A public prosthetics service buys by tender for adults who have lost the left hand below the elbow. It needs a left myoelectric hand on a clear below-elbow test socket, so that the clinician can see the skin while the wearer tries the fit and the grips at home. The wearer must pinch small things, hold a key, grasp a bottle and carry a bag, and must keep hold if the power fails. The arm carries everything without a harness, and the elbow must still bend.

Use is indoors and dry, with sweat inside the socket. The hand must be dead while it charges. Clinic technicians must be able to change a digit or the battery with hand tools. Each socket follows a scan of the wearer's limb.

The service supplies these stock items:
- a quick-disconnect wrist with four contacts, held by three M3 screws on a 22 mm circle, its forearm insert 42 mm across
- a 7.4 V, 1.2 Ah battery, 62 × 30 × 11.6 mm
- two skin electrodes, 27 × 18 × 10 mm

The maker is a small precision workshop. It has no injection tools and cannot form sheet over undercuts.

| Target | Value |
|---|---|
| Yearly volume | 150 |
| Mass, complete with battery | at most 850 g |
| Wrist ring to straight middle fingertip | at most 205 mm |
| Middle finger, knuckle axis to tip | at most 90 mm |
| Width over the knuckles | at most 100 mm |
| Bag on the curled fingers, power off | 250 N |
| Load on the pad of one straight finger | 6 kg |
| Force at the thumb's pad | at least 12 N |
| Object lifted between the digits' tips | 2 kg |
| Fingers from open to closed | at most 1.5 s |
| Use on one charge | 8 h with 300 grips |

## Design

## One fingertip sets the loads

The bag looks like the worst case, but it isn't. Shared by four fingers and hung 35 mm from the knuckle, it gives 62.5 N × 35 mm = 2.2 N m each.

Six kilograms on a straight middle finger act 72 mm from the knuckle and 37 mm from the middle joint. The two joints are coupled, and near straight the middle one turns 1.72 times as fast. The effective lever is 72 + 1.72 × 37 = 136 mm, so the knuckle drive must hold 59 N × 136 mm = 8.0 N m without current.

## Where the motors go

| Choice | Taken | Alternative | Why it loses |
|---|---|---|---|
| Finger motors | in the palm | in the first segment | 42 mm of motor, 14 mm for both joints and a 45 mm tip make 101 mm; the limit is 90 |
| Knuckle drive | screw and nut on an 8 mm crank | worm wheel of 8 mm radius, all the finger's depth allows | 8.0 N m puts 1.0 kN on one or two teeth |
| Middle joint | link from the knuckle | its own motor | four more motors, 72 g bare, and no room for them |
| Thumb swing | set by the other hand | sixth motor | 18 g more for the bare motor, and a further drive to house in the palm |
| Socket | two nested shells | one shell | wiring and electrodes cannot be reached |

Nine joints then run on five motors. The knuckles lie about 22 mm apart, which leaves room for 10 mm motors side by side.

## One actuator, five times

A 10 mm gearmotor turns an M4 × 0.7 screw. The nut travels 11.3 mm and pulls the finger through two links. The thread's lead angle is 3.6° against a friction angle near 8°, so it locks itself and needs no brake. The thumb uses the same knuckle block turned end for end, with its motor inside the thumb.

The finger motor gives 0.067 N m at a 1 A limit. At 31% screw efficiency the pull is 2π × 0.31 × 0.067 / 0.0007 = 186 N. The thumb's gearhead is 25:1 instead of 20:1 and gives 233 N.

| Axis | Needed | Available |
|---|---|---|
| Knuckle, finger straight | half of a 12 N pinch: 6 N × 136 mm = 0.82 N m | 186 N × 6.1 mm = 1.13 N m |
| Thumb flexion, closed | 12 N × 82 mm = 0.98 N m | 233 N × 5.23 mm = 1.22 N m |
| Thumb swing | must stay where it is set | 1.6 N m of friction |
| Wrist turn | set by hand | ratchet of the supplied wrist |

The gearheads' lasting rating is about a third of these torques. Full force is therefore brief, and the screws hold it afterwards.

## Holding six kilograms without current

At the straight finger the crank's arm is 6.08 mm, so the screw sees 8.0 N m / 6.08 mm = 1.32 kN.

- **Thrust bearing:** 1.6 kN static, bought.
- **Lead screw:** 1,320 N over a 3.14 mm core is 170 MPa in plain tension. In all I estimate 355 MPa, still to be tested, and 750 MPa when the crank pin shears. Annealed 420 yields near 345 MPa, so the screws and coupling links must be hardened and tempered; the model doesn't specify this yet.
- **Crank pin:** 2 mm brass in four shear planes, 1,320 / 12.6 = 105 MPa. It is meant to fail before the lead screw and should shear at about 2.8 kN, or 125 N on the finger.

A push on the finger's back lays the screw's collar on the bronze adapter's floor, so the gearhead takes no thrust either way.

## A thumb that stays where it is put

The thumb swings 78° on a shoulder bolt. Nine disc springs press a bronze cone into the bracket with 660 N, against a bronze washer at the other end. With friction of 0.15 the torque is 0.15 × 660 × (3.94 / sin 20° + 4.98) = 1.6 N m. A sprung ball marks both ends of the swing. Opposed, the thumb faces the gap between index and middle finger.

## A clear socket that comes apart

The inner socket holds the arm by two wings over the condyles and a band above the point of the elbow. These are undercut, which rules out formed sheet here, so this socket is printed. The outer one is printed too, in one piece with its battery bay and screw posts. It slides on over a 32 mm taper and is held by six M4 screws, four of them in the upper half, where a bag pulls hardest. The inner one is printed lying, so that its layers run round the wings and band.

## Materials and processes at 150 a year

| Pieces | Material | Process | What it asks of the shape |
|---|---|---|---|
| Chassis, knuckle blocks, first segments, fingertip cores, thumb bracket | aluminium 7075-T6 | milled; all but the chassis anodised | open slots, 1.5 mm corners in the forks |
| Wrist plate; socket ring and wrist band | 7075-T6; 6061-T6 | turned; plate and ring then milled | all turned faces within reach of one chucking |
| Lead screws; pivot pins | stainless 420; 303 | turned | diameters that step down from the collar or head |
| Nuts, adapters, bushes, thumb presser | phosphor bronze | turned | plain bearing faces |
| Coupling links; drive links | stainless 420; spring steel 301 | laser-cut, reamed | flat, both eyes in one jig |
| Shells, covers, fingertips, thumb tip and hood | PA12 | sintered | 0.2 mm gaps, no pivot bearing in nylon |
| Grip pads; electrode mounts | NBR; EPDM | compression moulded | simple parting |
| Sockets, battery lid | PETG | printed | layers along the load |
| Battery cushion | foam | laser-cut | flat |
| Two circuit boards | FR4 | etched, reflowed | all parts on one side |

Motors, thrust bearings, disc springs, dowels and screws are bought.

## Wires across moving joints

The finger motors stand still in the palm, so only the thumb's lead moves. It crosses both thumb axes in a sleeved loop between two rubber grips. Motor leads are AWG30 for 1 A. The supply is AWG22 for the 3.7 A of a full grip, with a 5 A fuse where it enters the power board. The power board keeps the hand off while an adapter is plugged in.

## Assembly and repair

1. Build each actuator, try it in its knuckle block, and pick its shim for 0.05 to 0.1 mm of end play.
2. Pin each finger to its knuckle block and slide on the cover.
3. Screw the wrist to the chassis, then push in the fingers' 15 mm spigots, one M3 screw each.
4. Fit the board, palm cover, thumb and back shell.
5. Fill the outer socket, plug in the electrodes, then slide in the inner socket.

To change a finger, the technician removes seven shell screws, one plug and one M3 screw. The thumb takes the same seven and its plug, then two hood screws, the shoulder bolt and its springs. The battery lies on tape under a lid with four screws. To reach its plug, the technician also removes the six M4 screws and draws out the inner socket.

## Check against the brief

| Target | Verdict |
|---|---|
| 150 a year | not yet shown: no injection tools or formed sheet, but the machine hours for 750 knuckle blocks and 300 sockets must be worked out |
| 850 g | **missed**: estimated 940 g, and 1,060 g if the sockets are printed solid. Before release these 90 to 210 g must come out of the whole hand and both sockets, and the lighter parts be tested with the bag and the 6 kg; the model still lacks this saving |
| Hand length 205 mm | met: 183.5 mm |
| Middle finger 90 mm | met: 80 mm |
| Knuckle width 100 mm | met: about 88 mm |
| 250 N bag | to be tested: 62.5 × 35 / 5.2 = 420 N per screw is within the bearing's 1.6 kN, the socket is unproven |
| 6 kg on one finger | to be tested: the middle joint's pin should yield at about 79 N against 59 N |
| Thumb 12 N | met by calculation, for brief grips: 14.9 N closed, its weakest position |
| 2 kg lifted | to be tested: needs friction of 19.6 / (2 × 14.9) = 0.66 at the pads |
| Closing 1.5 s | met by calculation: 90° at 77°/s is 1.2 s |
| 8 h, 300 grips | to be tested: 0.35 Ah moving, 0.15 gripping and 0.36 idle make 0.86 of 1.2 Ah |
| Dead while charging | to be tested with the pack connected |
| No harness, elbow free | to be tried on the wearer |
| Supplied items, hand tools | met: three M3 on 22 mm, a 42 mm insert seat, a 76 × 41 mm battery bay, 27 × 18 mm electrode mounts; hex keys and screwdrivers |
| Skin in view | to be tried through two printed 2.5 mm walls; if they are hazy, both must be polished |
| Pinch, key, bottle | to be tried with real objects |
| Sweat | to be tested: rubber mounts close the electrode windows, and a 4 mm hole drains the outer socket |

With the forearm level, the bag pulls on the upper socket screws, and it drops if the printed wall tears. A single upper pair could put about 35 MPa of bearing on that wall, so a second pair sits 15 mm lower. The pairs stand 86 and 71 mm above the socket's lower edge, and the first keeps 86² / (86² + 71²) = 59% of the load, or 21 MPa. The inserts in the inner wall are relieved alike. Whether the prints bear this is unproven. Before any hand goes home with a wearer, every socket, the first sample included, must be proof loaded with the forearm level, as each follows its own scan.

These weak spots stay open:
- The middle joint's pin has only 0.49 mm of wall round its M2 thread. If it yields at 6 kg, it must be thicker.
- The thrust bearing passes its static rating at 72 N on a straight finger, before the brass pin shears. The pin must be weakened to shear between 1.32 and 1.6 kN, or the bearing be larger; until then the two are changed together.
- The knuckle dowels can be as little as 0.002 mm tight, so each press is checked.
- Supports leave marks inside the inner socket that must be polished out.
- No hinge is sealed, so the hand must stay dry.

design.py (build123d, millimetres) builds the pieces and their assembly, and ends with product, the parts list, where each made piece names the folder of its shop programs. Its other words: bodies: what moves as one, the first standing still; joins: how the copies of a body hold; joints: a tree, each at 0 in the pose drawn; stops: copies that meet at the end of a range; loops: pins that close a linkage; couples: gears, screws, belts and cables; followers: pushed along until they touch; order: each copy with the way it comes from, and how far; show: about six seconds of the product at work; stands: false if it is held, hung or bolted down; mounted: what a wall, door or bench holds; carries: the load of its use; yearly: how many are made in a year; spec: the ratings, loads, sizes and flows of such a product; drives: what moves each axis; tools: tool points with their payload; harnesses: wires and cables with their ends, holds and runs, cut to length; tolerances: datums, sizes and fits that matter, by piece. Part 1 of 3:

FILE: design.py
"""Left myoelectric hand with five lead-screw digits, on a clear below-elbow test socket."""

import functools
import math
from bisect import bisect
from collections import namedtuple
from itertools import accumulate

from build123d import *


# ---- Hand: X from the wrist ring to the fingertips, Y toward the little finger, Z out of its back
WRIST_HEIGHT = 52
PRONATION = 7
Finger = namedtuple("Finger", "x y fan roll bent tip hook ridge")  # knuckle's place and angles, flexion, tip's length and side bend, ridge's start
FINGERS = {
    "index": Finger(104, -28.3, -2.5, 9.5, 25, 41, 2.5, 56),
    "middle": Finger(103.5, -6.5, 1.5, 4, 23, 45, 0, 47),
    "ring": Finger(102.5, 16.5, 5.5, -3, 26, 42, 0, 41),
    "little": Finger(100, 39, 9, -10, 27, 37, 0, 37),
}
KNUCKLE_Z = 1
FLEXION = 90

# ---- Digit: origin on the knuckle axis, X along the straight finger, Z out of its back
FIRST_LENGTH = 35
ANCHOR_R, ANCHOR_ANGLE = 5.5, 55  # the coupling link's pin in the knuckle
LEVER_R, LEVER_ANGLE = 4.75, -52  # its pin in the fingertip
CRANK_R, CRANK_ANGLE = 8, -45  # the drive links' pin
PIVOT_D, DOWEL_D = 3, 2
PLAY = 0.03  # of a running or sliding fit, off the shaft
TIGHT, NYLON_TIGHT = 0.02, 0.04  # of a press fit in metal and in nylon
DOWEL_TIGHT = 0.01  # of the reamed hole into which an m6 dowel is pressed, and of a bearing's journal
DOWEL_RUN, PIVOT_RUN = 2.05, 3.03  # reamed holes in which a stock dowel turns
GAP, BOND = 0.2, 0.1  # between sintered pieces and their neighbours; a glue line
LINK_T, LINK_W, LINK_EYE_R, LINK_BOW = 2, 2.6, 2.1, 0.8
DRIVE_LENGTH, DRIVE_T, DRIVE_W, DRIVE_EYE_R, DRIVE_Y = 18, 1.2, 3, 2.5, 3.1
DRIVE_SLOT_W, DRIVE_SLOT_END, DRIVE_SLOT_TOP = 1.5, 9, -2.7
NOSE_W, NOSE_R, LOBE_R = 8, 4, 2.3
NECK_BOTTOM, NECK_TOP = -2.4, 4.8
SLOT_W, SLOT_END = 2.5, -6.8
FORK_W, FORK_FLOOR, CHEEK_R, ROOT_BOTTOM, NOSE_POCKET, CUTTER_R = 9, 2.8, 4.3, -9, 3.6, 1.5
TONGUE_W, TONGUE_R, LEVER_EYE_R, CLEVIS_R, CLEVIS_DEPTH = NOSE_W, 4.8, 2.6, 6, 8.2
TONGUE_SLOT_END, TONGUE_SLOT_TOP, TANG_END, TANG_HEEL, TANG_R = 6, 0.4, (17.5, -0.3), (10, -1), 2.5
TUNNEL_W, TUNNELS = 4, [((0, 18.5), (-2.6, 6.8)), ((18, 30), (-5.3, 3.2))]  # x and z of the coupling link's way, milled from both ends
BUSH_D, BUSH_L, FLANGE_D, FLANGE_T = 4.6, 2.6, 6.5, 0.4
PIN_HEAD_D, PIN_HEAD_T, PIN_L, PIN_SEAT, PIN_SCREW_Y = 5, 0.8, 12.85, 6.7, -7.4  # the screw seats on the end of its pin
PIN_THREAD, PIN_DRILL, SINK_D = 4.4, 5.4, 4.5
KNUCKLE_PIN_L, CRANK_PIN_L = 16, 14
COVER_SCREW_X, COVER_SCREW_SEAT, COVER_THREAD, COVER_DRILL = -25, 8.2, 3.5, 4.4
SEAM_X = -28

# ---- Actuator, along the digit's X
SCREW_Z, SCREW_D, LEAD = -7, 4, 0.7
BLOCK_FRONT, BLOCK_BACK, SPIGOT_END = -10, -31, -38.5
BLOCK_R, CROWN_R, CROWN_Z, SPIGOT_D = 7.7, 5, 2, 15
POCKET_END, POCKET_TOP, WALL_HOLE_D = -27.15, -3.4, 4.5
BEARING_BORE, BEARING_D, BEARING_W, RACE_T, BEARING_X = 6, 12, 4.5, 1.3, -33.3  # thrust ball bearing F6-12M; its rear face is the origin of screw and adapter
NUT_D, NUT_W, TRUNNION_D, TRUNNION_L = 7, 6, 3, 2.9
GUIDE_W, GUIDE_Y, GUIDE_R = 3.03, 6.1, 3.25  # grooves in which the trunnions' ends run: they take the links' side thrust off the screw
SCREW_L, SCREW_PLAIN, JOURNAL_L, COLLAR_D, COLLAR_L, SHAFT_BORE, GRUB_Z, GRUB_L = 23.8, 5, 3, 9.5, 3.6, 5.2, -1.8, 3
END_PLAY, SHIM_T = 0.08, 0.3  # shim rings are picked for 0.05 to 0.1 of play at each collar; the gearhead's shaft floats 0.2, so it takes no thrust
SEAT_FLOOR = BEARING_X + BEARING_W + SHIM_T
ADAPTER_THREAD, FINE_PITCH, ADAPTER_D, ADAPTER_FLATS, FLATS_L = 13, 0.5, 13.8, 12, 3
ADAPTER_STEPS = (0.4, 2.3, 4.4, BEARING_X - SPIGOT_END, 9.5)  # its tip, and the ends of its nose, thread, relief and collar
ADAPTER_NOSE_D, ADAPTER_RELIEF_D, KEY_HOLE_D = 11.4, 12.2, 1.2  # the nose stands free of the wall on which the digit's screw bears
BLOCK_THREAD, BLOCK_DRILL = 3.7, 4.7
MOTOR_D, MOTOR_FACE, MOTOR_NOSE_D, MOTOR_NOSE_L = 10, 6.6, 5.5, 2.5
GEARHEAD_L, MOTOR_L, ENCODER_L = 13, 24, 5
SHAFT_D, SHAFT_L, SHAFT_FLAT = 2, 7.5, 0.75
MOTOR_END = BEARING_X - MOTOR_FACE - GEARHEAD_L - MOTOR_L - ENCODER_L
DOG_X, DOG_D, DOG_L, DOG_HOLE_D, DOG_SHANK = -34.2, 2, 1, 2.1, 4  # ISO 4028 M3 x 5: its short dog, 0.75 to 1 long, ends within the spigot's wall
DOG_TOP = SCREW_Z + SPIGOT_D / 2 + DOG_SHANK

# ---- Thumb
THUMB_X, SWING_Y, SWING_Z, THUMB_OFFSET = 30, -16, -23, 25
OPPOSED, SWING, THUMB_FLEXION, THUMB_OPEN = -10, 68, 60, 22  # opposed, it faces the gap between index and middle finger
BRACKET_W, DRUM_R, DRUM_TOP, HEEL = 15, 7.35, 3, (2.5, 7)
BRACKET_TOP, BRACKET_SLOPE = 7, (8, 16)
BOLT_D, BOLT_L, BOLT_HEAD_D, BOLT_HEAD_T = 6, 25, 10, 4.5  # ISO 7379
BOLT_M, BOLT_PITCH, BOLT_THREAD, BOLT_NECK_D, BOLT_NECK_L = 5, 0.8, 9.5, 3.86, 2.4
LUGS, LUG_R, LUG_CORNER = ((19, 26), (39.2, 41.7)), 6.5, 6
PRESSER_D, PRESSER_FLANGE, PRESSER_PLAY, WASHER_D, WASHER_T = 9, 1.4, 0.08, 13, 1
CONE_ANGLE, CONE_L = 20, 3  # half angle and length of the presser's friction cone
DISCS, DISC_D, DISC_BORE, DISC_T, DISC_H = 9, 12.5, 6.2, 0.7, 0.78
PRESSER_L = BOLT_L - WASHER_T - (DRUM_TOP - ROOT_BOTTOM) - DISCS * DISC_H - SHIM_T
BOLT_TUNNEL, TUNNEL_DROP, PRESSER_PARKED = 13.8, 1.7, CONE_L + GAP
TUNNEL_MOUTH, TUNNEL_MOUTH_W, TUNNEL_MOUTH_TOP = LUGS[1][1] + BOLT_TUNNEL - 2, 20, -19.5
HOOD_R, HOOD_W, HOOD_WALL, HOOD_EDGE, HOOD_END, HOOD_RISE, HOOD_LIP, HOOD_CHEEK = 14, 25, 1.5, 7, 13.5, 10, 140, 8
HOOD_SCREW, HOOD_SCREW_SEAT = (10.5, 0), 8.4
HOOD_KEY_W, HOOD_KEY_DEPTH, HOOD_RIB_W, HOOD_RIB_L = 4, 1, 6, 13  # a tongue on each of its ribs lies in a groove of the bracket
DETENT_X, DETENT_D, DETENT_DEPTH, BALL_D, BALL_STROKE, PLUNGER_L = 35, 2, 1, 2.5, 0.8, 9
REED_X, REED_D, REED_L, MAGNET_D, MAGNET_T, MAGNET_DEPTH, MAGNET_ANGLE = 30, 3, 9, 3, 1, 1.3, -5
THUMB_LENGTH, THUMB_INSERT_Z, THUMB_SEAT, MOTOR_ROOM = 96, 1.5, 12.5, 0.8
CRUSH_D, CRUSH_L, CRUSH_ANGLES = 1.6, 8, (-150, -30)
LEAD_WAY, LEAD_WAY_D, LEAD_THROAT, LEAD_SLEEVE_D, LEAD_SLEEVE_L, LEAD_EXIT = (5, 6.5), 3.1, 2.4, 3.2, 8, -12
LEAD_FOLD, LEAD_FOLD_R, LEAD_FOLD_W = (-76, 0, -1), 5.2, 4.4  # where the folded lead comes down on the motor; the pocket for its turn
LEAD_CHANNEL, LEAD_CHANNEL_R = ((-60, 5, -2.8), (-44, 5, 3.6), (-32, *LEAD_WAY)), 1.5

# ---- Chassis and board
PLATE_BOTTOM, PLATE_TOP, BAR_TOP, BAR_BACK, BAR_END_R = -15.5, -13, 5, -38.5, 8
BAR_Y = (-34.4, 41.8)
FOOT_END, FOOT_W, FOOT_TOP = 8, 28, 9.5
PLATE_OUTLINE = [(8, -14), (19, -24), (26, -26.5), (68, -26.5), (66, 31), (40, 27), (8, 19)]
PLATE_WINDOW, PLATE_WINDOW_SIZE = (34, 10.5), (18, 10)
SPINE_X, SPINE_W, SPINE_TOP, SPINE_ROOT, SPINE_FILLET = 21, 4.6, -3.5, (16, 9), 3.2  # the rib from the foot to the bar; its root's end and width
SPINE_SIDE, SPIGOT_RUN_OUT = 8.2, 1.5  # from the inner fingers' axes to the rib; of their bores behind the bar
LEAD_HOLE, LEAD_HOLE_D = (13.5, -11), 8  # lets a six-way SH plug through
BOSS_TOP, BOSS_W = -10.5, 6.4
BOARD_Z, BOARD_T, POST_D, POST_THREAD, POST_DRILL = 1.5, 1.2, 5, 4.6, 5.6
BOARD_POSTS = [(43, -16), (43, 20)]
BOARD_OUTLINE = [(25, -27), (55, -27), (55, -11), (62, -11), (62, 16), (53.5, 16), (53.5, 31), (31, 31), (25, 28), (25, 7), (23.5, 5.5), (23.5, -4.7), (25, -6.2)]
DIGIT_SOCKETS = {"index": "J2", "middle": "J3", "ring": "J4", "little": "J5", "thumb": "J6"}
DIGIT_PINS = {name: [pin.format(name.upper()) for pin in ("{}_M1", "{}_M2", "+3V3", "GND", "{}_A", "{}_B")] for name in DIGIT_SOCKETS}
WRIST_PINS, REED_PINS = ["CLOSE", "OPEN", "GND", "VIN"], ["REED", "GND"]
BATTERY_PINS, PANEL_PINS = ["GND", "NTC", "BAT+"], ["ROCKER", "ON", "GND", "DC"]
ELECTRODE_PINS = {"J4": ["VEL", "OPEN", "GND"], "J5": ["VEL", "CLOSE", "GND"]}
SHELL_POSTS, SHELL_POST_D, PALM_SCREW_Z = [(58.3, -16), (57.5, 21), (13, 15.5)], 5.4, -16.7
PALM_SCREW_L, PALM_SCREW_HOLE, PALM_SCREW_WELL, PILOT_D = 9.5, 2.6, 4.7, 1.75  # tapping screws 2.2
PALM_SEAL = ((19.5, 55), (-31, -2))  # x and y over which the palm cover lies against the plate, all round the thumb's notch
THUMB_NOTCH = [(0, -26), (-4.8, -26), (-4.8, PLATE_BOTTOM), (-25.2, PLATE_BOTTOM), (-25.2, -16.7), (-28.5, -16.7), (-30.5, -15.1)]  # y, z of its cheek and roof
NOTCH_BACKING = ((24, 41), (-36, -27), (PLATE_BOTTOM, -13.5))  # x, y and z of the ledge beside the plate that backs this roof

# ---- Screws in the back shell: two into the knuckle bar, two into the palm cover at the wrist
BAR_SCREWS, BAR_SCREW_SEAT = [(68.5, -18.5), (66, 23.5)], 6.2
CUFF_SCREWS, CUFF_SCREW_SEAT, CUFF_POST_D = [(11, -22), (11, 26)], -0.5, 6.6
CUFF_PEG_D, CUFF_PEG_TOP = 4.6, -3  # the palm cover's pegs, on which those posts seat

# ---- Wrist, along the forearm from the back of the bright ring
RING_D, RING_T, RIM_D, RIM_BORE, RIM_H, HUB_D = 50, 1.5, 45, 42.4, 4, 14
BOLT_CIRCLE = 22  # three M3 x 8 of the quick-disconnect wrist
BAND_D, BAND_W, BAND_BORE = 48.5, 4.2, 40.2
COUPLING_D, CAGE_D, CAGE_END, CROWN_END, COUPLING_WEB = 40, 36, 18, 20.5, 1.5
INSERT_D, INSERT_START, INSERT_END, INSERT_FLOOR, INSERT_SCREW = 42, 8.7, 24.5, 2, 22.7
SOCKET_START, SOCKET_RING_END, SOCKET_RING_BORE = 4.5, 26, 36
RING_GROOVES, RING_GROOVE_W, RING_GROOVE_D = (9.5, 13.5), 2, 48
FLUTES, FLUTE_D, FLUTE_DEPTH, FLUTE_L = 36, 3, 0.8, 11  # key the ring in the socket
LOCK_T, LOCK_W, LOCK_GROOVE_D, LOCK_Z, PLUG_LOCK_T, LOCK_PLAY = 1.5, 2.3, 43.2, 7, 1.2, 0.1  # snap rings SB 42 and SW 22 in their standard grooves
COAX_D, COAX_PIN_D, PLUG_D, PLUG_GROOVE_D, PLUG_END = 12, 6, 22, 21.2, 33
PLUG_SOCKET = (6.8, 6.8, 6)  # takes a four-way Nano-Fit housing

# ---- Socket: the product's own axes, origin on the wrist ring
SOCKET_WALL, LINER_WALL, BRIM_R, LACQUER = 2.5, 2.5, 1.2, 0.03
SOCKET_SEAM, SEAT_L, SEAT_INSETS, SEAT_PLAY = 171, 32, (2.8, 3.2, 3.5, 3.4, 2.7), 0.1  # the seam and taper in which the two printed sockets are screwed together
SEAT_FRONT = [(140, 70), (140, 56), (155, 26), (155, -60)]  # x, z of the inner socket's collar, which closes the gap under the trim line
SOCKET_SCREW_X, SOCKET_SCREW_ANGLES, SOCKET_SCREW_SINK = 162, (13, 26, 154, 167, 232, 275), 0.3  # two pairs in the upper half share the bag's pull
SOCKET_SCREW_D, SOCKET_SCREW_L, SOCKET_HEAD_D, SOCKET_NUT_D, SOCKET_NUT_L, SOCKET_NUT_DEPTH = 4, 8, 7.6, 5, 4, 3.6  # ISO 7380 in a heat-set insert
ELBOW_WINDOW = [(184, -48), (191, -18), (199, 8), (204, 28), (214, 39.5), (228, 40), (245, 36), (266, 29)]  # x, z
ARM_OPENING = [(125, 60), (143, 56.5), (155, 55.5), (173, 55.5), (192, 57), (218, 54), (242, 48), (266, 40)]  # x, z
BAY_X, BAY_ANGLE, BAY_FLOOR, BAY_L, BAY_W, BAY_CORNER, BAY_WALL, BAY_DEPTH = 86, 18, 32, 76, 41, 8, 3, 14
BAY_FLOOR_T, BAY_FLARE = 2.5, [(0, 0), (2, 6), (11, 26)]  # the bay blends into the socket: growth of its rim, and depth under it
BATTERY_L, BATTERY_W, BATTERY_T, BATTERY_SHIFT = 62, 30, 11.6, 3.5
CUSHION_T, TAPE_T = 12, 0.8
LID_T, LID_CORNER, LID_EDGE, LID_SCREW_INSET, LID_SCREW_SEAT = 3, 4, 1.2, 3.8, 1.4
NOTCH_L, NOTCH_W = 7.5, 12  # passes the battery's plug
POWER_X, POWER_L, POWER_W, POWER_T, POWER_DEPTH = -11, 30, 36, 1.6, 6.6  # the power board, on two posts behind the bay's closed floor
POWER_SCREW_Y, POWER_SCREW_L, POWER_POST_D, DRIVER_HOLE_D = 15, 6.5, 5.4, 5
JACK_X, JACK_ANGLE, JACK_SEAT, PANEL_T = 80, -51, 46, 2
SWITCH_X, SWITCH_SEAT = 60, 41.5
DRAIN_X, DRAIN_D = 120, 4  # lets sweat out
SWITCH_L, SWITCH_W, SWITCH_RIM, SWITCH_CUT_L, SWITCH_CUT_W, SWITCH_DEPTH, SWITCH_TAB, SWITCH_TILT = 15, 10.5, 1.5, 13.5, 8.5, 10.5, 6, 11
ELECTRODE_X, ELECTRODE_ANGLES, ELECTRODE_PROUD = 151, (-12, 192), 1.5  # on the extensors and the flexors, 65 below the epicondyles
ELECTRODE_L, ELECTRODE_W, ELECTRODE_T, ELECTRODE_CORNER, DIAL_X, ELECTRODE_TAPE_X = 27, 18, 10, 3, 6, 104
MOUNT_Z, MOUNT_T, MOUNT_FREE, MOUNT_COLLAR = 2, 0.8, 4, 1  # the rubber diaphragm that presses an electrode on the skin with about 7 N
MOUNT_FLANGE, MOUNT_GROOVE, MOUNT_LIP, WINDOW_FRAME = (7, 1.2), (5.2, 3), (6, 4), 9  # its rim, which buttons into the window: margins round the electrode, and heights

# ---- Skins: x, y0, y1, z0, z1, fullness (above, below), height of the widest line
SHELL_WALL = 1.6
PARTING = [(0, -1.8), (5, -1.8), (16, -7), (90, -7)]  # x, z of the seam between back shell and palm cover
HAND_ROWS = [(RING_T + 0.3, -24.4, 24.4, -24.4, 24.4, (2, 2), 0), (6, -25, 27, -24.4, 24.4, (2, 2.1), -1), (12, -27, 31.5, -24, 24, (2.1, 2.4), -2),
             (23, -32, 37, -22.5, 22.5, (2.3, 2.9), -4), (35, -35, 40.5, -21, 19.5, (2.5, 3.4), -4), (46, -36.5, 42, -19.5, 16, (2.8, 4), -4),
             (57, -37, 43.5, -18, 12, (3.4, 5.4), -4), (66, -37.2, 44.3, -17.5, 9, (4.4, 6), -4), (77, -37.2, 44.6, -17.5, 6.8, (5, 6), -4)]
RIDGE_HALF, RIDGE_TOP, RIDGE_BOW, RIDGE_BLEND, RIDGE_DIVE = 9.7, 11, 4, 1.4, 60
THENAR_ROWS = [(7, -23, -2, -28, -12, 2.2, -20), (19.5, -26.5, -3, -31.6, -10, 2.6, -21.5),
               (40, -24.2, -3, -31.2, -10, 2.6, -21.5), (60, -24.1, -6.5, -30.9, -10, 2.4, -21.5)]  # ahead of the bracket it runs round the swing axis, clear of the closed thumb
COVER_ROWS = [(SEAM_X, -9.3, 9.3, -16, 10, (2.7, 2.6), -3), (-17, -9.9, 9.9, -16, 10.6, (2.8, 2.6), -3), (-7, -10.2, 10.2, -16, 10.6, (3, 2.6), -3), (0.5, -9.2, 9.2, -16, 9, (3.2, 2.6), -3)]
FIRST_ROWS = [(-5, -8.3, 8.3, -9.4, 8.3, (3, 4.5), 0.5), (6, -8.5, 8.5, -9.3, 8.5, (3, 4.5), 0.5), (14, -8.2, 8.2, -8.5, 8.2, (3, 4), 0.5),
              (25, -7.7, 7.7, -6.7, 7.5, (3, 4), 0.5), (42, -7.5, 7.5, -6.3, 6.5, (3.4, 4), 0.5)]
TIP_ROOT_ROWS = [(1, -7.4, 7.4, -6.5, 6.8, 3, 0.5), (9, -7.6, 7.6, -6.3, 7.3, 2.8, 0.5)]
TIP_END_ROWS = [(-23, -7.3, 7.3, -5.8, 7.2, 2.6, 0.5), (-15, -6.8, 6.8, -7.2, 5.1, 2.5, -1.2), (0, -5.8, 5.8, -8.6, 2.2, 2.4, -3.2)]  # from the tip's end
TIP_DOME, TIP_DROOP, THUMB_DOME = 6, 1.3, 8
THUMB_ROWS = [(-THUMB_LENGTH, -7.8, 7.8, -15.4, 3, 2.5, -6), (-76, -9, 9, -16.8, 4.6, 2.6, -6), (-58, -9, 9, -16, 6, 2.5, -5), (-44, -10, 10, -16.6, 9.4, 2.7, -4),
              (-28, -10.5, 10.5, -16.6, 11, 2.8, -3), (-10, -10.5, 10.5, -16, 11, 2.8, -3), (0.5, -9.4, 9.4, -16, 9.6, 3, -3)]
PAD_WALL = 1.6  # a pad is a rubber thimble, long on the palm's side and short on the back
FINGER_PAD, FINGER_MOUTH = Pos(-13.5, 0, -1.6) * Rot(0, 13, 0), 38  # from the tip's end, X along the thimble; the slant of its mouth
THUMB_PAD, THUMB_MOUTH = Pos(-83, 0, -7) * Rot(0, 0, 180), 50
SOCKET_ROWS = [(SOCKET_START, -28, 28, -28, 28, 2, 0), (17, -28.6, 28.6, -29, 29, 2, 0), (29, -33, 33, -39, 36, 2, 0), (42, -38, 38, -46, 40.5, 2.1, -1), (58, -41, 41, -49, 44.5, 2.1, -2),
               (82, -43, 43.5, -51, 47, 2.1, -2), (112, -44, 46.5, -52, 48.5, 2.1, -2), (130, -45.5, 49, -52, 53.5, 2.1, -1), (148, -47.5, 51, -50, 61, (2.2, 2.1), 2),
               (164, -48, 51.5, -47, 78, (2.5, 2.15), 6), (196, -43.5, 44, -37.5, 96, (3.2, 2.3), 15), (265, -43.5, 43.5, -25, 88, (3.2, 2.3), 20)]
STUMP_ROWS = [(82, -20.5, 26.5, -22.5, 26.5, 2, 2), (130, -25.5, 32.5, -28.8, 36.7, 2, 3), (146, -29, 34.5, -31, 47, 2.05, 4), (162, -34.5, 37, -34, 70, (2.5, 2.1), 6),
              (178, -40, 40, -37.5, 86, (3, 2.2), 10), (196, -40.5, 40.5, -34.3, 93, (3.2, 2.3), 15), (260, -38.5, 38.5, -21.8, 85, (2.2, 2.3), 20)]  # stands open at the trim line, and draws in over the condyles
STUMP_DOME, ELBOW_DOME, BRIM_WALL = 15, 38, 5  # wings and band carry all that hangs on the hand

ABOVE, BELOW, CORNER = (Align.CENTER, Align.CENTER, Align.MIN), (Align.CENTER, Align.CENTER, Align.MAX), (Align.MIN,) * 3
FAR = 120  # beyond any piece


# ======== Places and linkages
def polar(r, angle, about=(0, 0)):
    return about[0] + r * math.cos(math.radians(angle)), about[1] + r * math.sin(math.radians(angle))


def point(place, x=0, y=0, z=0):
    return [round(v, 4) for v in (place * Pos(x, y, z)).position]


def shift(place, x, y, z):
    return [round(v, 4) for v in (place * Pos(x, y, z)).position - place.position]


def way(place, x, y, z):
    return [round(v, 6) for v in ((place * Pos(x, y, z)).position - place.position).normalized()]


FOREARM = Pos(0, 0, WRIST_HEIGHT)
HAND = FOREARM * Location(Plane((0, 0, 0), (-1, 0, 0), (0, -1, 0))) * Rot(PRONATION, 0, 0)
ALONG_X, ALONG_Y, AGAINST_X, AGAINST_Y, FLIPPED = Rot(0, 90, 0), Rot(-90, 0, 0), Rot(0, -90, 0), Rot(90, 0, 0), Rot(180, 0, 0)  # where a piece's Z points
ANCHOR, LEVER, CRANK = polar(ANCHOR_R, ANCHOR_ANGLE), polar(LEVER_R, LEVER_ANGLE), polar(CRANK_R, CRANK_ANGLE)
LINK_LENGTH = math.dist(ANCHOR, (FIRST_LENGTH + LEVER[0], LEVER[1]))
ROOT_X = ANCHOR[0] + LOBE_R  # the floor of a first segment's fork meets the knuckle's lobe when the finger is straight
STOP_ANGLE = ANCHOR_ANGLE + FLEXION - THUMB_FLEXION - math.degrees(math.acos((NOSE_R - LOBE_R) / ANCHOR_R))  # of the nose's flank when the thumb is open
WRIST_BOLTS = [polar(BOLT_CIRCLE / 2, angle) for angle in (30, 150, 270)]  # the hand's y, z
BRACKET = HAND * Pos(THUMB_X, SWING_Y, SWING_Z - THUMB_OFFSET) * AGAINST_X
SWING_RADIUS = PLATE_BOTTOM - SWING_Z


def fanned(f):
    return Pos(f.x, f.y, KNUCKLE_Z) * Rot(0, 0, f.fan)


def seat(f):
    """A finger's knuckle in the hand."""
    return fanned(f) * Rot(f.roll, 0, 0)


def across(x):
    """The line across the hand that lies at x in every finger."""
    fingers = list(FINGERS.values())
    return [tuple(point(fanned(f), x, y)[:2]) for f in fingers for y in (-20 if f is fingers[0] else -9, 20 if f is fingers[-1] else 9)]


def on_socket(x, angle, radius):
    """A place on the socket with Z outward, at an angle above the side of the hand's back."""
    return Pos(x, 0, 0) * Rot(90 - angle, 0, 0) * Pos(0, 0, radius)


BAY, JACK, SWITCH = on_socket(BAY_X, BAY_ANGLE, BAY_FLOOR), on_socket(JACK_X, JACK_ANGLE, JACK_SEAT), on_socket(SWITCH_X, 180, SWITCH_SEAT)
POWER = BAY * Pos(POWER_X, 0, -POWER_DEPTH) * FLIPPED  # its parts face the stump
POWER_OUTLINE = [(u * POWER_L / 2, v * POWER_W / 2) for u, v in ((-1, -1), (1, -1), (1, 1), (-1, 1))]
POWER_SCREWS = [(0, -POWER_SCREW_Y), (0, POWER_SCREW_Y)]
LID_L, LID_W = BAY_L + 2 * BAY_WALL, BAY_W + 2 * BAY_WALL
LID_SCREWS = [(u * (LID_L / 2 - LID_SCREW_INSET), v * (LID_W / 2 - LID_SCREW_INSET)) for u in (-1, 1) for v in (-1, 1)]
NOTCH_X = BATTERY_SHIFT - (BATTERY_L + NOTCH_L) / 2
Digit = namedtuple("Digit", "bent block first tip link drive nut screw")


def nut_x(bent):
    x, z = polar(CRANK_R, CRANK_ANGLE - bent)
    return x - math.sqrt(DRIVE_LENGTH**2 - (z - SCREW_Z) ** 2)


def middle_angle(bent):
    """Flexion of the middle joint, from the four-bar linkage."""
    x, z = polar(ANCHOR_R, ANCHOR_ANGLE + bent, (-FIRST_LENGTH, 0))
    span = math.hypot(x, z)
    return 360 + LEVER_ANGLE - math.degrees(math.atan2(z, x) + math.acos((span**2 + LEVER_R**2 - LINK_LENGTH**2) / (2 * span * LEVER_R)))


def posed(block, bent):
    """The places of a digit's links."""
    between = lambda a, b: block * Pos(a[0], 0, a[1]) * Rot(0, -math.degrees(math.atan2(b[1] - a[1], b[0] - a[0])), 0)
    first, curl, nut = block * Rot(0, bent, 0), middle_angle(bent), (nut_x(bent), SCREW_Z)
    lever = polar(LEVER_R, LEVER_ANGLE - bent - curl, polar(FIRST_LENGTH, -bent))
    return Digit(bent, block, first, first * Pos(FIRST_LENGTH, 0, 0) * Rot(0, curl, 0), between(ANCHOR, lever), between(nut, polar(CRANK_R, CRANK_ANGLE - bent)),
                 block * Pos(nut[0], 0, SCREW_Z), block * Pos(BEARING_X, 0, SCREW_Z) * ALONG_X)


DIGITS = {name: posed(HAND * seat(f), f.bent) for name, f in FINGERS.items()}
DIGITS["thumb"] = THUMB = posed(BRACKET * Rot(0, THUMB_OPEN - FLEXION, 0), FLEXION - THUMB_OPEN)


# ======== Lofted skins
def section(x, y0, y1, z0, z1, above, below, mid, relief=None):
    """Two superellipse arches; relief raises the upper one."""
    edges = []
    for high, power, lift in ((z1 - mid, above, relief), (z0 - mid, below, None)):
        count, turns = 72 if lift else 16, [k * math.pi / 400 for k in range(401)]
        fine = [Vector(x, (y0 + y1) / 2 + (y1 - y0) / 2 * math.copysign(abs(math.cos(t)) ** (2 / power), math.cos(t)), mid + high * round(math.sin(t), 12) ** (2 / power)) for t in turns]
        run = [0, *accumulate((b - a).length for a, b in zip(fine, fine[1:]))]
        spots = [(bisect(run, s := run[-1] * k / count) - 1, s) for k in range(1, count)]
        points = [fine[i] + (fine[i + 1] - fine[i]) * ((s - run[i]) / (run[i + 1] - run[i])) for i, s in spots]
        ends = [Vector(0, 0, math.copysign(run[-1] / count, high) * sign) for sign in (1, -1)]
        edges.append(Edge.make_spline([fine[0], *(map(lift, points) if lift else points), fine[-1]], ends, parameters=list(range(count + 1)), scale=False))
    return Wire(edges)


def spread(rows):
    return [(*r[:5], *(r[5] if isinstance(r[5], tuple) else (r[5], r[5])), r[6]) for r in rows]


def even(rows, count):
    """Rows at even steps, on curves that pass through the given ones and never overshoot them."""
    steps = [math.hypot(b[0] - a[0], max(abs(v - u) for u, v in zip(a[1:5], b[1:5]))) for a, b in zip(rows, rows[1:])]
    rates = [[(v - u) / h for u, v in zip(a, b)] for a, b, h in zip(rows, rows[1:], steps)]
    slopes = [rates[0], *([2 * p * q / (p + q) if p * q > 0 else 0 for p, q in zip(a, b)] for a, b in zip(rates, rates[1:])), rates[-1]]
    out = []
    for i in range(count):
        s, k = i * sum(steps) / (count - 1), 0
        while k < len(steps) - 1 and s > steps[k]:
            s, k = s - steps[k], k + 1
        t, h = s / steps[k], steps[k]
        out.append([(1 + 2 * t) * (1 - t) ** 2 * a + t * (1 - t) ** 2 * h * p + t * t * (3 - 2 * t) * b + t * t * (t - 1) * h * q for a, b, p, q in zip(rows[k], rows[k + 1], slopes[k], slopes[k + 1])])
    return out


def domed(row, depth, droop):
    """Rows that close an end over depth, from its pole inward; the pole lies lower by droop."""
    x, y0, y1, z0, z1, above, below, mid = row
    y, rows = (y0 + y1) / 2, []
    for f in (0.12, 0.2, 0.3, 0.4, 0.5, 0.6, 0.7, 0.8, 0.87, 0.93, 0.97, 0.99, 1):
        out = math.sqrt(1 - f * f)
        z = mid - droop * out
        rows.append((x + depth * (1 - out), y + (y0 - y) * f, y + (y1 - y) * f, z + (z0 - mid) * f, z + (z1 - mid) * f, above, below, z))
    return rows


def laid(rows, wall, start, end, droop=0):
    """Rows moved in by a wall, with their ends closed."""
    rows = spread(rows)
    near = [(rows[max(k - 1, 0)], rows[min(k + 1, len(rows) - 1)]) for k in range(len(rows))]
    rows = [(r[0], *(r[i] + wall * math.hypot(1, (b[i] - a[i]) / (b[0] - a[0])) * (1 if i % 2 else -1) for i in range(1, 5)), *r[5:]) for r, (a, b) in zip(rows, near)]
    for sign, depth in ((1, start), (-1, end)):
        first, *rest = rows[::sign]
        first = (first[0] + sign * (wall if depth else -wall / 4), *first[1:])
        rows = ((domed(first, sign * (depth - wall), droop) if depth else [first]) + rest)[::sign]
    return rows


def skin(rows, wall=0, start=0, end=0, count=24, relief=None, droop=0):
    """A smooth solid along X; start and end are the depths of domed ends. With a wall, the room inside it."""
    return Solid.make_loft([section(*r, relief) for r in even(laid(rows, wall, start, end, droop), count)])


def on_skin(rows, start, end, x, angle):
    """A place on a socket's skin with Z outward and X toward the elbow; the angle runs round its section, up from the side of the hand's back."""
    fine = even(laid(rows, 0, start, end), 2000)

    def at(x, angle):
        x, y0, y1, z0, z1, above, below, mid = min(fine, key=lambda r: abs(r[0] - x))
        u, v = polar(1, angle)
        z, power = (z1, above) if v > 0 else (z0, below)
        return Vector(x, (y0 + y1) / 2 - (y1 - y0) / 2 * math.copysign(abs(u) ** (2 / power), u), mid + (z - mid) * abs(v) ** (2 / power))

    along = at(x + 3, angle) - at(x - 3, angle)
    return Location(Plane(at(x, angle), along, along.cross(at(x, angle + 3) - at(x, angle - 3))))


ELECTRODES = [on_skin(STUMP_ROWS, STUMP_DOME, ELBOW_DOME - BRIM_WALL, ELECTRODE_X, angle) * Pos(0, 0, -ELECTRODE_PROUD) for angle in ELECTRODE_ANGLES]
SOCKET_SCREWS = [on_skin(SOCKET_ROWS, 0, ELBOW_DOME, SOCKET_SCREW_X, angle) * Pos(0, 0, -SOCKET_SCREW_SINK) for angle in SOCKET_SCREW_ANGLES]
SOCKET_NUTS = [place * Pos(0, 0, -SOCKET_NUT_DEPTH) for place in SOCKET_SCREWS]
DOME = even(spread(HAND_ROWS), 200)


def dome_height(x, y):
    _, y0, y1, _, z1, power, _, mid = min(DOME, key=lambda r: abs(r[0] - x))
    return mid + (z1 - mid) * (1 - abs((2 * y - y0 - y1) / (y1 - y0)) ** power) ** (1 / power)


@functools.cache
def ridge_line(f):
    """A ridge's x at the seam, its y there, and its height where it leaves the dome."""
    x, y, _ = point(seat(f), SEAM_X, 0, CROWN_Z)
    return x, y, dome_height(f.ridge, y + (f.ridge - x) * math.tan(math.radians(f.fan)))


def ridged(p):
    """A point of the dome, raised onto the four blended ridges that run into the knuckle covers."""
    z, base = p.Z, HAND_ROWS[-1][6]
    for f in FINGERS.values():
        x, y, start = ridge_line(f)
        back, side = (x - p.X) / (x - f.ridge), abs(p.Y - y - (p.X - x) * math.tan(math.radians(f.fan))) / RIDGE_HALF
        if side < 1:
            top = RIDGE_TOP + (start - RIDGE_TOP) * back + RIDGE_BOW * back * (1 - back * abs(back)) - RIDGE_DIVE * max(back - 1, 0) ** 2
            ridge = base + (top - base) * (1 - side**2.7) ** (1 / 2.7)
            z = max(z, ridge) + max(RIDGE_BLEND - abs(z - ridge), 0) ** 2 / (4 * RIDGE_BLEND)
    return Vector(p.X, p.Y, z)


# ======== Features
def slab(xs, ys, zs, mode=Mode.ADD):
    with Locations((xs[0], ys[0], zs[0])):
        Box(xs[1] - xs[0], ys[1] - ys[0], zs[1] - zs[0], align=CORNER, mode=mode)


def centred(width):
    return -width / 2, width / 2


def boss(place, d, length):
    with Locations(place):
        Cylinder(d / 2, length, align=ABOVE)


def bore(place, d, depth, pointed=False):
    """A hole down from the place, flat or with a drill's point."""
    with Locations(place):
        Cylinder(d / 2, depth, align=BELOW, mode=Mode.SUBTRACT)
    if pointed:
        with Locations(place * Pos(0, 0, -depth)):
            Cone(0, d / 2, d / 2 / math.tan(math.radians(59)), align=BELOW, mode=Mode.SUBTRACT)


def tapped(place, d, pitch, thread, drilled):
    bore(place, d, thread)
    bore(place, d - pitch, drilled, pointed=True)


def cross_hole(at, d):
    bore(Pos(at[0], FAR / 2, at[1]) * ALONG_Y, d, FAR)


def pivot_seat(x):
    """Hole, head seat and countersink of a pivot pin and its screw."""
    cross_hole((x, 0), PIVOT_D)
    bore(Pos(x, PIN_SEAT, 0) * AGAINST_Y, PIN_HEAD_D + GAP, 5)
    bore(Pos(x, PIN_SCREW_Y, 0) * ALONG_Y, SINK_D, 5)
    with Locations(Pos(x, PIN_SCREW_Y, 0) * ALONG_Y):
        Cone(SINK_D / 2, 1, SINK_D / 2 - 1, align=ABOVE, mode=Mode.SUBTRACT)  # ISO 10642 M2


def outline(*points, mode=Mode.ADD):
    """A polygon, whichever way round its corners are listed."""
    area = sum(a[0] * b[1] - a[1] * b[0] for a, b in zip(points, points[1:] + points[:1]))
    return Polygon(*(points if area > 0 else points[::-1]), align=None, mode=mode)


def belt(a, ra, b, rb):
    """Two circles and what their outer tangents enclose."""
    turn, lean = math.degrees(math.atan2(b[1] - a[1], b[0] - a[0])), math.degrees(math.acos((ra - rb) / math.dist(a, b)))
    near, far = [polar(ra, turn + t, a) for t in (lean, 180, -lean)], [polar(rb, turn + t, b) for t in (-lean, 0, lean)]
    add(Face(Wire([Edge.make_three_point_arc(*near), Edge.make_line(near[2], far[0]), Edge.make_three_point_arc(*far), Edge.make_line(far[2], near[0])])))


def turned(*corners):
    """A solid of revolution about Z from (diameter, z) corners."""
    with BuildSketch(Plane.XZ) as half:
        outline(*[(d / 2, z) for d, z in corners])
    revolve(half.sketch, Axis.Z)


def hex_socket(top, flats, depth):
    with BuildSketch(Plane.XY.offset(top)) as key:
        RegularPolygon(flats / 2, 6, major_radius=False)
    extrude(key.sketch, -depth, mode=Mode.SUBTRACT)


def pad(place, length, width, corner, height, mode=Mode.ADD):
    with BuildSketch(Plane(place)) as plan:
        RectangleRounded(length, width, corner)
    extrude(plan.sketch, height, mode=mode)


def block_section(place, more=0):
    """The knuckle block's pear-shaped section."""
    with BuildSketch(Plane(place * Location(Plane.YZ))) as pear:
        belt((0, SCREW_Z), BLOCK_R + more, (0, CROWN_Z), CROWN_R + more)
    return pear.sketch


def fork_cheek():
    """Side view of the cheeks that turn on the knuckle and carry the crank pin."""
    belt((0, 0), CHEEK_R, CRANK, CRANK[1] - ROOT_BOTTOM)


def open_slot(end, width, top, *ys):
    """Round-ended slots that are open toward -X and -Z."""
    with BuildSketch(Plane.XY.offset(top)) as plan:
        with Locations(*[(end - FAR / 2, y) for y in ys]):
            SlotOverall(FAR, width)
    extrude(plan.sketch, -FAR, mode=Mode.SUBTRACT)


def knuckle_fork(pocket_top):
    """The fork round a knuckle's nose. A lug between the drive links backs them and carries the middle of the crank pin."""
    slab((-FAR, FORK_FLOOR), centred(FORK_W), centred(FAR), Mode.SUBTRACT)
    pad(Pos(ROOT_X, 0, (pocket_top - NOSE_POCKET) / 2) * AGAINST_X, pocket_top + NOSE_POCKET, FORK_W, CUTTER_R, ROOT_X, Mode.SUBTRACT)
    open_slot(DRIVE_SLOT_END, DRIVE_SLOT_W, DRIVE_SLOT_TOP, *centred(FORK_W - DRIVE_SLOT_W))
    cross_hole((0, 0), PIVOT_D - DOWEL_TIGHT)
    cross_hole(CRANK, DOWEL_D - DOWEL_TIGHT)


def core_outline(more=0):
    """Side view of a fingertip's core: tongue, lever and tapered tang."""
    with BuildSketch(Plane.XZ) as side:
        belt((0, 0), TONGUE_R + more, LEVER, LEVER_EYE_R + more)
        belt((0, 0), TONGUE_R + more, TANG_END, TANG_R + more)
        belt(LEVER, LEVER_EYE_R + more, TANG_HEEL, TANG_R + more)
    return side.sketch


def head_seat(place):
    """Hole and counterbore of an M1.6 cap screw."""
    bore(place, 1.8, 3)
    bore(place * FLIPPED, 3.4, 6)


def knuckle_room():
    """What a cover leaves free: the block, its nose, the swing of the fork, and the screw."""
    extrude(block_section(Pos(BLOCK_BACK - GAP, 0, 0), 0.15), FAR, mode=Mode.SUBTRACT)
    slab((BLOCK_FRONT, FAR), centred(NOSE_W + 2 * GAP), (0, ANCHOR[1] + LOBE_R), Mode.SUBTRACT)
    with BuildSketch(Plane.XZ) as swing:
        belt((0, 0), CHEEK_R + 0.5, polar(CRANK_R, CRANK_ANGLE - FLEXION), CRANK[1] - ROOT_BOTTOM + 0.6)
        outline((BLOCK_FRONT, -FAR), (FAR, -FAR), (FAR, CHEEK_R + 0.4), (0, CHEEK_R + 0.4), (BLOCK_FRONT, -4))
    extrude(swing.sketch, FAR, both=True, mode=Mode.SUBTRACT)
    head_seat(Pos(COVER_SCREW_X, 0, COVER_SCREW_SEAT))


def mouth(slant):
    return Plane(Rot(0, slant, 0) * ALONG_X)


def past_mouth(solid, slant):
    """What lies beyond a pad's slanted mouth."""
    with BuildPart() as end:
        add(solid)
        split(bisect_by=mouth(slant))
    return end.part


def pad_seat(place, slant, stub):
    split(bisect_by=Plane(place * Rot(0, slant, 0) * AGAINST_X))
    add(place * stub)


def thimble(outside, stub):
    with BuildPart() as grip:
        add(outside)
        add(stub, mode=Mode.SUBTRACT)
    return grip.part


# ======== Digits
def make_knuckle_block():
    with BuildPart() as block:
        extrude(block_section(Pos(BLOCK_BACK, 0, 0)), BLOCK_FRONT - BLOCK_BACK)
        boss(Pos(SPIGOT_END, 0, SCREW_Z) * ALONG_X, SPIGOT_D - PLAY, BLOCK_BACK - SPIGOT_END)
        chamfer(block.faces().sort_by(Axis.X)[0].edges(), 0.4)
        with BuildSketch(Plane.XZ):  # nose
            belt((0, 0), NOSE_R, ANCHOR, LOBE_R)
            outline((BLOCK_FRONT, NECK_BOTTOM), (0, NECK_BOTTOM), ANCHOR, polar(LOBE_R, 99, ANCHOR), (BLOCK_FRONT, NECK_TOP))
        extrude(amount=NOSE_W / 2, both=True)
        slab((SLOT_END, FAR), centred(SLOT_W), centred(FAR), Mode.SUBTRACT)
        cross_hole((0, 0), BUSH_D)
        cross_hole(ANCHOR, DOWEL_D - DOWEL_TIGHT)
        pad(Pos(POCKET_END + 10, 0, POCKET_TOP), 20, FORK_W, CUTTER_R, -FAR, Mode.SUBTRACT)  # the nut's way
        pad(Pos(POCKET_END + 12, 0, SCREW_Z - GUIDE_W / 2), 24, 2 * GUIDE_Y, GUIDE_R, GUIDE_W, Mode.SUBTRACT)
        rear, seat_depth = Pos(SPIGOT_END, 0, SCREW_Z) * AGAINST_X, SEAT_FLOOR - SPIGOT_END
        for d, depth in ((ADAPTER_THREAD, BLOCK_THREAD), (ADAPTER_THREAD - FINE_PITCH, BLOCK_DRILL), (BEARING_D, seat_depth), (WALL_HOLE_D, 13)):
            bore(rear, d, depth)
        bore(Pos(DOG_X, 0, SCREW_Z + SPIGOT_D / 2), DOG_HOLE_D, SPIGOT_D / 4)
        tapped(Pos(COVER_SCREW_X, 0, CROWN_Z + CROWN_R), 1.6, 0.35, COVER_THREAD, COVER_DRILL)
    return block.part


def make_knuckle_cover():
    with BuildPart() as cover:
        add(skin(COVER_ROWS, count=12))
        knuckle_room()
    return cover.part


def first_skin():
    return skin(FIRST_ROWS, count=14)


def make_first_finger_segment():
    with BuildPart() as segment:
        add(first_skin())
        with BuildSketch(Plane.XZ) as side:
            fork_cheek()
            outline((0, 0), (CRANK[0], ROOT_BOTTOM), (FIRST_LENGTH - 9, ROOT_BOTTOM), polar(CLEVIS_R, -80, (FIRST_LENGTH, 0)), polar(CLEVIS_R, 75, (FIRST_LENGTH, 0)),
                    (FIRST_LENGTH - 14, 10), (ROOT_X, 10), (ROOT_X, CHEEK_R), (0, CHEEK_R))
            with Locations((FIRST_LENGTH, 0)):
                Circle(CLEVIS_R)
            fillet(side.vertices().sort_by_distance((ROOT_X, CHEEK_R))[0], CUTTER_R)
        extrude(amount=FAR, both=True, mode=Mode.INTERSECT)
        knuckle_fork(FAR)
        slab((FIRST_LENGTH - CLEVIS_DEPTH, FAR), centred(FORK_W), centred(FAR), Mode.SUBTRACT)
        for (start, end), (low, high) in TUNNELS:
            with BuildSketch(Plane.YZ.offset(start)):
                with Locations((0, (low + high) / 2)):
                    SlotOverall(high - low, TUNNEL_W, rotation=90)
            extrude(amount=end - start, mode=Mode.SUBTRACT)
        pivot_seat(FIRST_LENGTH)
    return segment.part


def make_fingertip_core():
    with BuildPart() as core:
        extrude(core_outline(), TONGUE_W / 2, both=True)
        open_slot(TONGUE_SLOT_END, SLOT_W, TONGUE_SLOT_TOP, 0)
        cross_hole((0, 0), BUSH_D)
        cross_hole(LEVER, DOWEL_D - DOWEL_TIGHT)
    return core.part


def tip_skin(f, wall=0):
    bend = (0.8 * f.hook, f.hook, f.hook)
    return skin(TIP_ROOT_ROWS + [(r[0] + f.tip, r[1] + y, r[2] + y, *r[3:]) for r, y in zip(TIP_END_ROWS, bend)], wall, end=TIP_DOME, droop=TIP_DROOP)


@functools.cache
def finger_end(wall):
    f = FINGERS["ring"]
    return past_mouth((Pos(f.tip, 0, 0) * FINGER_PAD).inverse() * tip_skin(f, wall), FINGER_MOUTH)


def fingertip(f):
    stub = finger_end(PAD_WALL)
    with BuildPart() as tip:
        add(tip_skin(f))
        with BuildSketch(Plane.XZ):  # shoulders that clear the clevis
            Circle(CLEVIS_R + 0.4)
            outline((-5, -12), (10.4, -12), polar(CLEVIS_R + 0.3, 12), (3, 5), (3.6, 12), (-5, 12))
        extrude(amount=FAR, both=True, mode=Mode.SUBTRACT)
        extrude(core_outline(BOND), TONGUE_W / 2 + BOND, both=True, mode=Mode.SUBTRACT)
        pad_seat(Pos(f.tip, f.hook, 0) * FINGER_PAD, FINGER_MOUTH, stub)
    return tip.part


def make_index_fingertip():
    return fingertip(FINGERS["index"])


def make_middle_fingertip():
    return fingertip(FINGERS["middle"])


def make_ring_fingertip():
    return fingertip(FINGERS["ring"])


def make_little_fingertip():
    return fingertip(FINGERS["little"])


def make_finger_pad():
    return thimble(finger_end(0), finger_end(PAD_WALL))


def make_coupling_link():
    spine = [(0, 0), (5, LINK_BOW), (LINK_LENGTH - 4, -LINK_BOW), (LINK_LENGTH, 0)]  # bowed round both pivot pins
    with BuildPart() as link:
        with BuildSketch():
            outline(*[(x, y - LINK_W / 2) for x, y in spine], *[(x, y + LINK_W / 2) for x, y in spine[::-1]])
            with Locations(spine[0], spine[-1]):
                Circle(LINK_EYE_R)
                Circle(DOWEL_RUN / 2, mode=Mode.SUBTRACT)
        extrude(amount=LINK_T)
    return link.part


def make_drive_link():
    with BuildPart() as link:
        with BuildSketch():
            Rectangle(DRIVE_LENGTH, DRIVE_W, align=(Align.MIN, Align.CENTER))
            for x, d in ((0, TRUNNION_D), (DRIVE_LENGTH, DOWEL_RUN)):
                with Locations((x, 0)):
                    Circle(DRIVE_EYE_R)
                    Circle(d / 2, mode=Mode.SUBTRACT)
        extrude(amount=DRIVE_T)
    return link.part


def make_trunnion_nut():
    d, end = TRUNNION_D - PLAY, NUT_W / 2 + TRUNNION_L
    half = [(NUT_D, NUT_W / 2), (d, NUT_W / 2), (d, end - 0.2), (d - 0.4, end), (0, end)]
    with BuildPart() as nut:
        turned(*[(d, -z) for d, z in half[::-1]], *half)
        bore(Pos(NUT_D, 0, 0) * ALONG_X, SCREW_D, 2 * NUT_D)
    return nut.part

def make_lead_screw():
    """Gripping pulls its collar onto the thrust bearing; a push on the finger's back lays it on the adapter's floor."""
    collar, journal = COLLAR_D - 2 * PLAY, BEARING_BORE + DOWEL_TIGHT
    with BuildPart() as screw:
        turned((0, SCREW_L), (SCREW_D - 1, SCREW_L), (SCREW_D, SCREW_L - 0.5), (SCREW_D, JOURNAL_L + 1), (journal, JOURNAL_L), (journal, 0), (collar, 0), (collar, -COLLAR_L), (0, -COLLAR_L))
        bore(Pos(0, 0, -COLLAR_L) * FLIPPED, SHAFT_D, SHAFT_BORE, pointed=True)
        bore(Pos(0, 0, GRUB_Z) * ALONG_X, 2, COLLAR_D)
    return screw.part


def make_motor_adapter():
    """Carries the motor, and is the plain bearing of the screw's collar."""
    tip, nose, thread, relief, end = (-z for z in ADAPTER_STEPS)
    floor = -COLLAR_L - END_PLAY
    with BuildPart() as adapter:
        turned((COLLAR_D, tip - 0.3), (COLLAR_D + 0.6, tip), (ADAPTER_NOSE_D, tip), (ADAPTER_NOSE_D, nose), (ADAPTER_THREAD - 0.6, nose), (ADAPTER_THREAD, nose - 0.3), (ADAPTER_THREAD, thread),
               (ADAPTER_RELIEF_D, thread), (ADAPTER_RELIEF_D, relief), (ADAPTER_D, relief), (ADAPTER_D, end), (MOTOR_D + 0.1, end), (MOTOR_D + 0.1, -MOTOR_FACE), (MOTOR_NOSE_D, -MOTOR_FACE),
               (MOTOR_NOSE_D, floor), (COLLAR_D, floor))
        for side in (1, -1):  # spanner flats
            slab(centred(FAR), sorted((side * ADAPTER_FLATS / 2, side * FAR)), (end, end + FLATS_L), Mode.SUBTRACT)
        bore(Pos(0, 0, GRUB_Z) * ALONG_X, KEY_HOLE_D, ADAPTER_D)
    return adapter.part


def make_pivot_pin():
    d = PIVOT_D - PLAY
    with BuildPart() as pin:
        turned((0, PIN_HEAD_T), (PIN_HEAD_D, PIN_HEAD_T), (PIN_HEAD_D, 0), (d, 0), (d, 0.3 - PIN_L), (d - 0.3, -PIN_L), (0, -PIN_L))
        tapped(Pos(0, 0, -PIN_L) * FLIPPED, 2, 0.4, PIN_THREAD, PIN_DRILL)
    return pin.part


def make_pivot_bush():
    d = BUSH_D + TIGHT
    with BuildPart() as bush:
        turned((PIVOT_RUN, FLANGE_T), (FLANGE_D, FLANGE_T), (FLANGE_D, 0), (d, 0), (d, 0.3 - BUSH_L), (d - 0.3, -BUSH_L), (PIVOT_RUN, -BUSH_L))
    return bush.part


# ======== Thumb
@functools.cache
def thumb_skin(wall):
    return skin(THUMB_ROWS, wall, start=THUMB_DOME, count=40)


def thumb_end(wall):
    return past_mouth(THUMB_PAD.inverse() * thumb_skin(wall), THUMB_MOUTH)


def make_thumb_tip():
    """Sleeves the whole knuckle block: it sits on the spigot in a reamed bore and on three crush ribs at the far end, clear of the motor.
    A groove, open to the bore all the way from the mouth, slides over the motor's lead, which is folded back and taped down beforehand."""
    stub = thumb_end(PAD_WALL)
    with BuildPart() as tip:
        add(thumb_skin(0))
        pad_seat(THUMB_PAD, THUMB_MOUTH, stub)
        knuckle_room()
        reach = CRUSH_D / 2 - NYLON_TIGHT
        for y, z in [(0, CROWN_Z + CROWN_R + reach), *[polar(BLOCK_R + reach, angle, (0, SCREW_Z)) for angle in CRUSH_ANGLES]]:
            boss(Pos(BLOCK_FRONT - 1, y, z) * AGAINST_X, CRUSH_D, CRUSH_L)
        bore(Pos(BLOCK_BACK, 0, SCREW_Z) * ALONG_X, SPIGOT_D, THUMB_SEAT, pointed=True)
        bore(Pos(0, 0, SCREW_Z) * ALONG_X, MOTOR_D + 2 * MOTOR_ROOM, 1 - MOTOR_END)
        with BuildSketch(Plane.XZ):  # the lead turns behind the encoder and runs back over the motor
            z = SCREW_Z + SPIGOT_D / 2 - LEAD_FOLD_R
            belt((MOTOR_END - 3, z), LEAD_FOLD_R, (BLOCK_BACK - THUMB_SEAT + 1, z), LEAD_FOLD_R)
        extrude(amount=LEAD_FOLD_W / 2, both=True, mode=Mode.SUBTRACT)
        with BuildSketch(Plane.YZ.offset(LEAD_FOLD[0])):
            belt(LEAD_FOLD[1:], LEAD_CHANNEL_R - 0.1, LEAD_CHANNEL[0][1:], LEAD_CHANNEL_R - 0.1)
        extrude(amount=BLOCK_BACK - THUMB_SEAT - LEAD_FOLD[0], mode=Mode.SUBTRACT)
        for x, y, z in (*LEAD_CHANNEL, (LEAD_EXIT - LEAD_SLEEVE_L, *LEAD_WAY)):
            with BuildSketch(Plane.YZ.offset(x)):
                belt((y, SCREW_Z + 3), LEAD_CHANNEL_R, (y, z), LEAD_CHANNEL_R)
        loft(ruled=True, mode=Mode.SUBTRACT)
        with BuildSketch(Plane.YZ.offset(LEAD_EXIT - LEAD_SLEEVE_L)):  # keyhole: the lead passes its throat, the sleeve does not
            belt((LEAD_WAY[0], SCREW_Z + 3), LEAD_THROAT / 2, LEAD_WAY, LEAD_THROAT / 2)
            with Locations(LEAD_WAY):
                Circle(LEAD_WAY_D / 2)
        extrude(amount=FAR, mode=Mode.SUBTRACT)
        slab((LEAD_EXIT, FAR), (LEAD_WAY[0] - 1.9, LEAD_WAY[0] + 1.9), (LEAD_WAY[1] - 1.9, FAR), Mode.SUBTRACT)
        bore(Pos(DOG_X, 0, THUMB_INSERT_Z), 3.2, 2)
        bore(Pos(DOG_X, 0, THUMB_INSERT_Z) * FLIPPED, 4, FAR)
    return tip.part


def make_thumb_pad():
    return thimble(thumb_end(0), thumb_end(PAD_WALL))


def on_drum(x, angle):
    """A place on the bracket's drum with Z outward, at the hand's x."""
    return Pos(THUMB_OFFSET, 0, THUMB_X - x) * Rot(0, 0, -angle) * Pos(DRUM_R, 0, 0) * ALONG_X


def cone_d(depth):
    return PRESSER_D - PLAY - 2 * depth * math.tan(math.radians(CONE_ANGLE))


def make_thumb_bracket():
    """Origin on the flexion axis, X toward the swing axis. A heel meets the chassis at each end of the swing, and the fork's floor stops the open thumb."""
    half, axis = BRACKET_W / 2, (THUMB_OFFSET, 0)
    outer, inner = ([polar(t, side - angle, polar(SWING_RADIUS, -angle, axis)) for t in HEEL] for angle, side in ((SWING, -90), (OPPOSED, 90)))
    with BuildPart() as bracket:
        with BuildSketch(Plane.XY.offset(ROOT_BOTTOM)):
            outline((-CHEEK_R - 1, -half), (14, -half), *outer[::-1], axis, *inner, (14, half), (-CHEEK_R - 1, half))
            with Locations(axis):
                Circle(DRUM_R)
                Circle(BOLT_D / 2, mode=Mode.SUBTRACT)
        extrude(amount=BRACKET_TOP - ROOT_BOTTOM)
        with BuildSketch(Plane.XZ):
            fork_cheek()
            outline((0, 0), (CRANK[0], ROOT_BOTTOM), (FAR, ROOT_BOTTOM), (FAR, DRUM_TOP), (BRACKET_SLOPE[1], DRUM_TOP), (BRACKET_SLOPE[0], BRACKET_TOP), (2, BRACKET_TOP), polar(CHEEK_R, 100))
        extrude(amount=FAR, both=True, mode=Mode.INTERSECT)
        knuckle_fork(NOSE_POCKET)
        with Locations(Rot(0, -STOP_ANGLE, 0) * Pos(NOSE_R, 0, 0)):  # the stop's face
            Box(FAR, FORK_W, FAR, align=(Align.MAX, Align.CENTER, Align.MIN), mode=Mode.SUBTRACT)
        with Locations((*axis, ROOT_BOTTOM)):  # seat of the presser
            Cone(cone_d(0) / 2, cone_d(2 * CONE_L) / 2, 2 * CONE_L, align=ABOVE, mode=Mode.SUBTRACT)
        for place in hood_screws():
            with Locations(place * Pos(0, 0, half - HOOD_KEY_DEPTH)):
                Box(HOOD_KEY_W, FAR, HOOD_KEY_DEPTH, align=ABOVE, mode=Mode.SUBTRACT)
            tapped(place * Pos(0, 0, half - HOOD_KEY_DEPTH), 1.6, 0.35, COVER_THREAD, COVER_DRILL)
        for angle in (OPPOSED, SWING):
            bore(on_drum(DETENT_X, angle), DETENT_D, DETENT_DEPTH, pointed=True)
        bore(on_drum(REED_X, MAGNET_ANGLE), MAGNET_D + 0.1, MAGNET_DEPTH, pointed=True)
    return bracket.part


def make_thumb_presser():
    """Slides in the front lug and presses its cone into the bracket. Its flange lies against the chassis plate, so it cannot turn the springs or the bolt."""
    d = PRESSER_D - PLAY
    with BuildPart() as presser:
        with BuildSketch() as flange:
            Circle(LUG_R)
            Rectangle(SWING_RADIUS - PRESSER_PLAY, 2 * LUG_R, align=(Align.MIN, Align.CENTER))
            fillet(flange.vertices().group_by(Axis.X)[-1], 0.5)
            Circle(BOLT_D / 2, mode=Mode.SUBTRACT)
        extrude(amount=PRESSER_FLANGE)
        turned((BOLT_D, 0), (d, 0), (d, PRESSER_L), (cone_d(CONE_L), PRESSER_L + CONE_L), (BOLT_D, PRESSER_L + CONE_L))
    return presser.part


def hood_screws():
    return [Pos(HOOD_SCREW[0], 0, HOOD_SCREW[1]) * side for side in (ALONG_Y, AGAINST_Y)]


def hood_form(wall):
    with BuildPart() as form:
        with BuildSketch(Plane.XZ):
            belt((0, 0), HOOD_R - wall, (2 * HOOD_END, HOOD_RISE), HOOD_R - wall)
        extrude(amount=HOOD_W / 2 - wall, both=True)
        fillet(form.faces().filter_by(Axis.Y).edges(), HOOD_EDGE - wall)
    return form.part
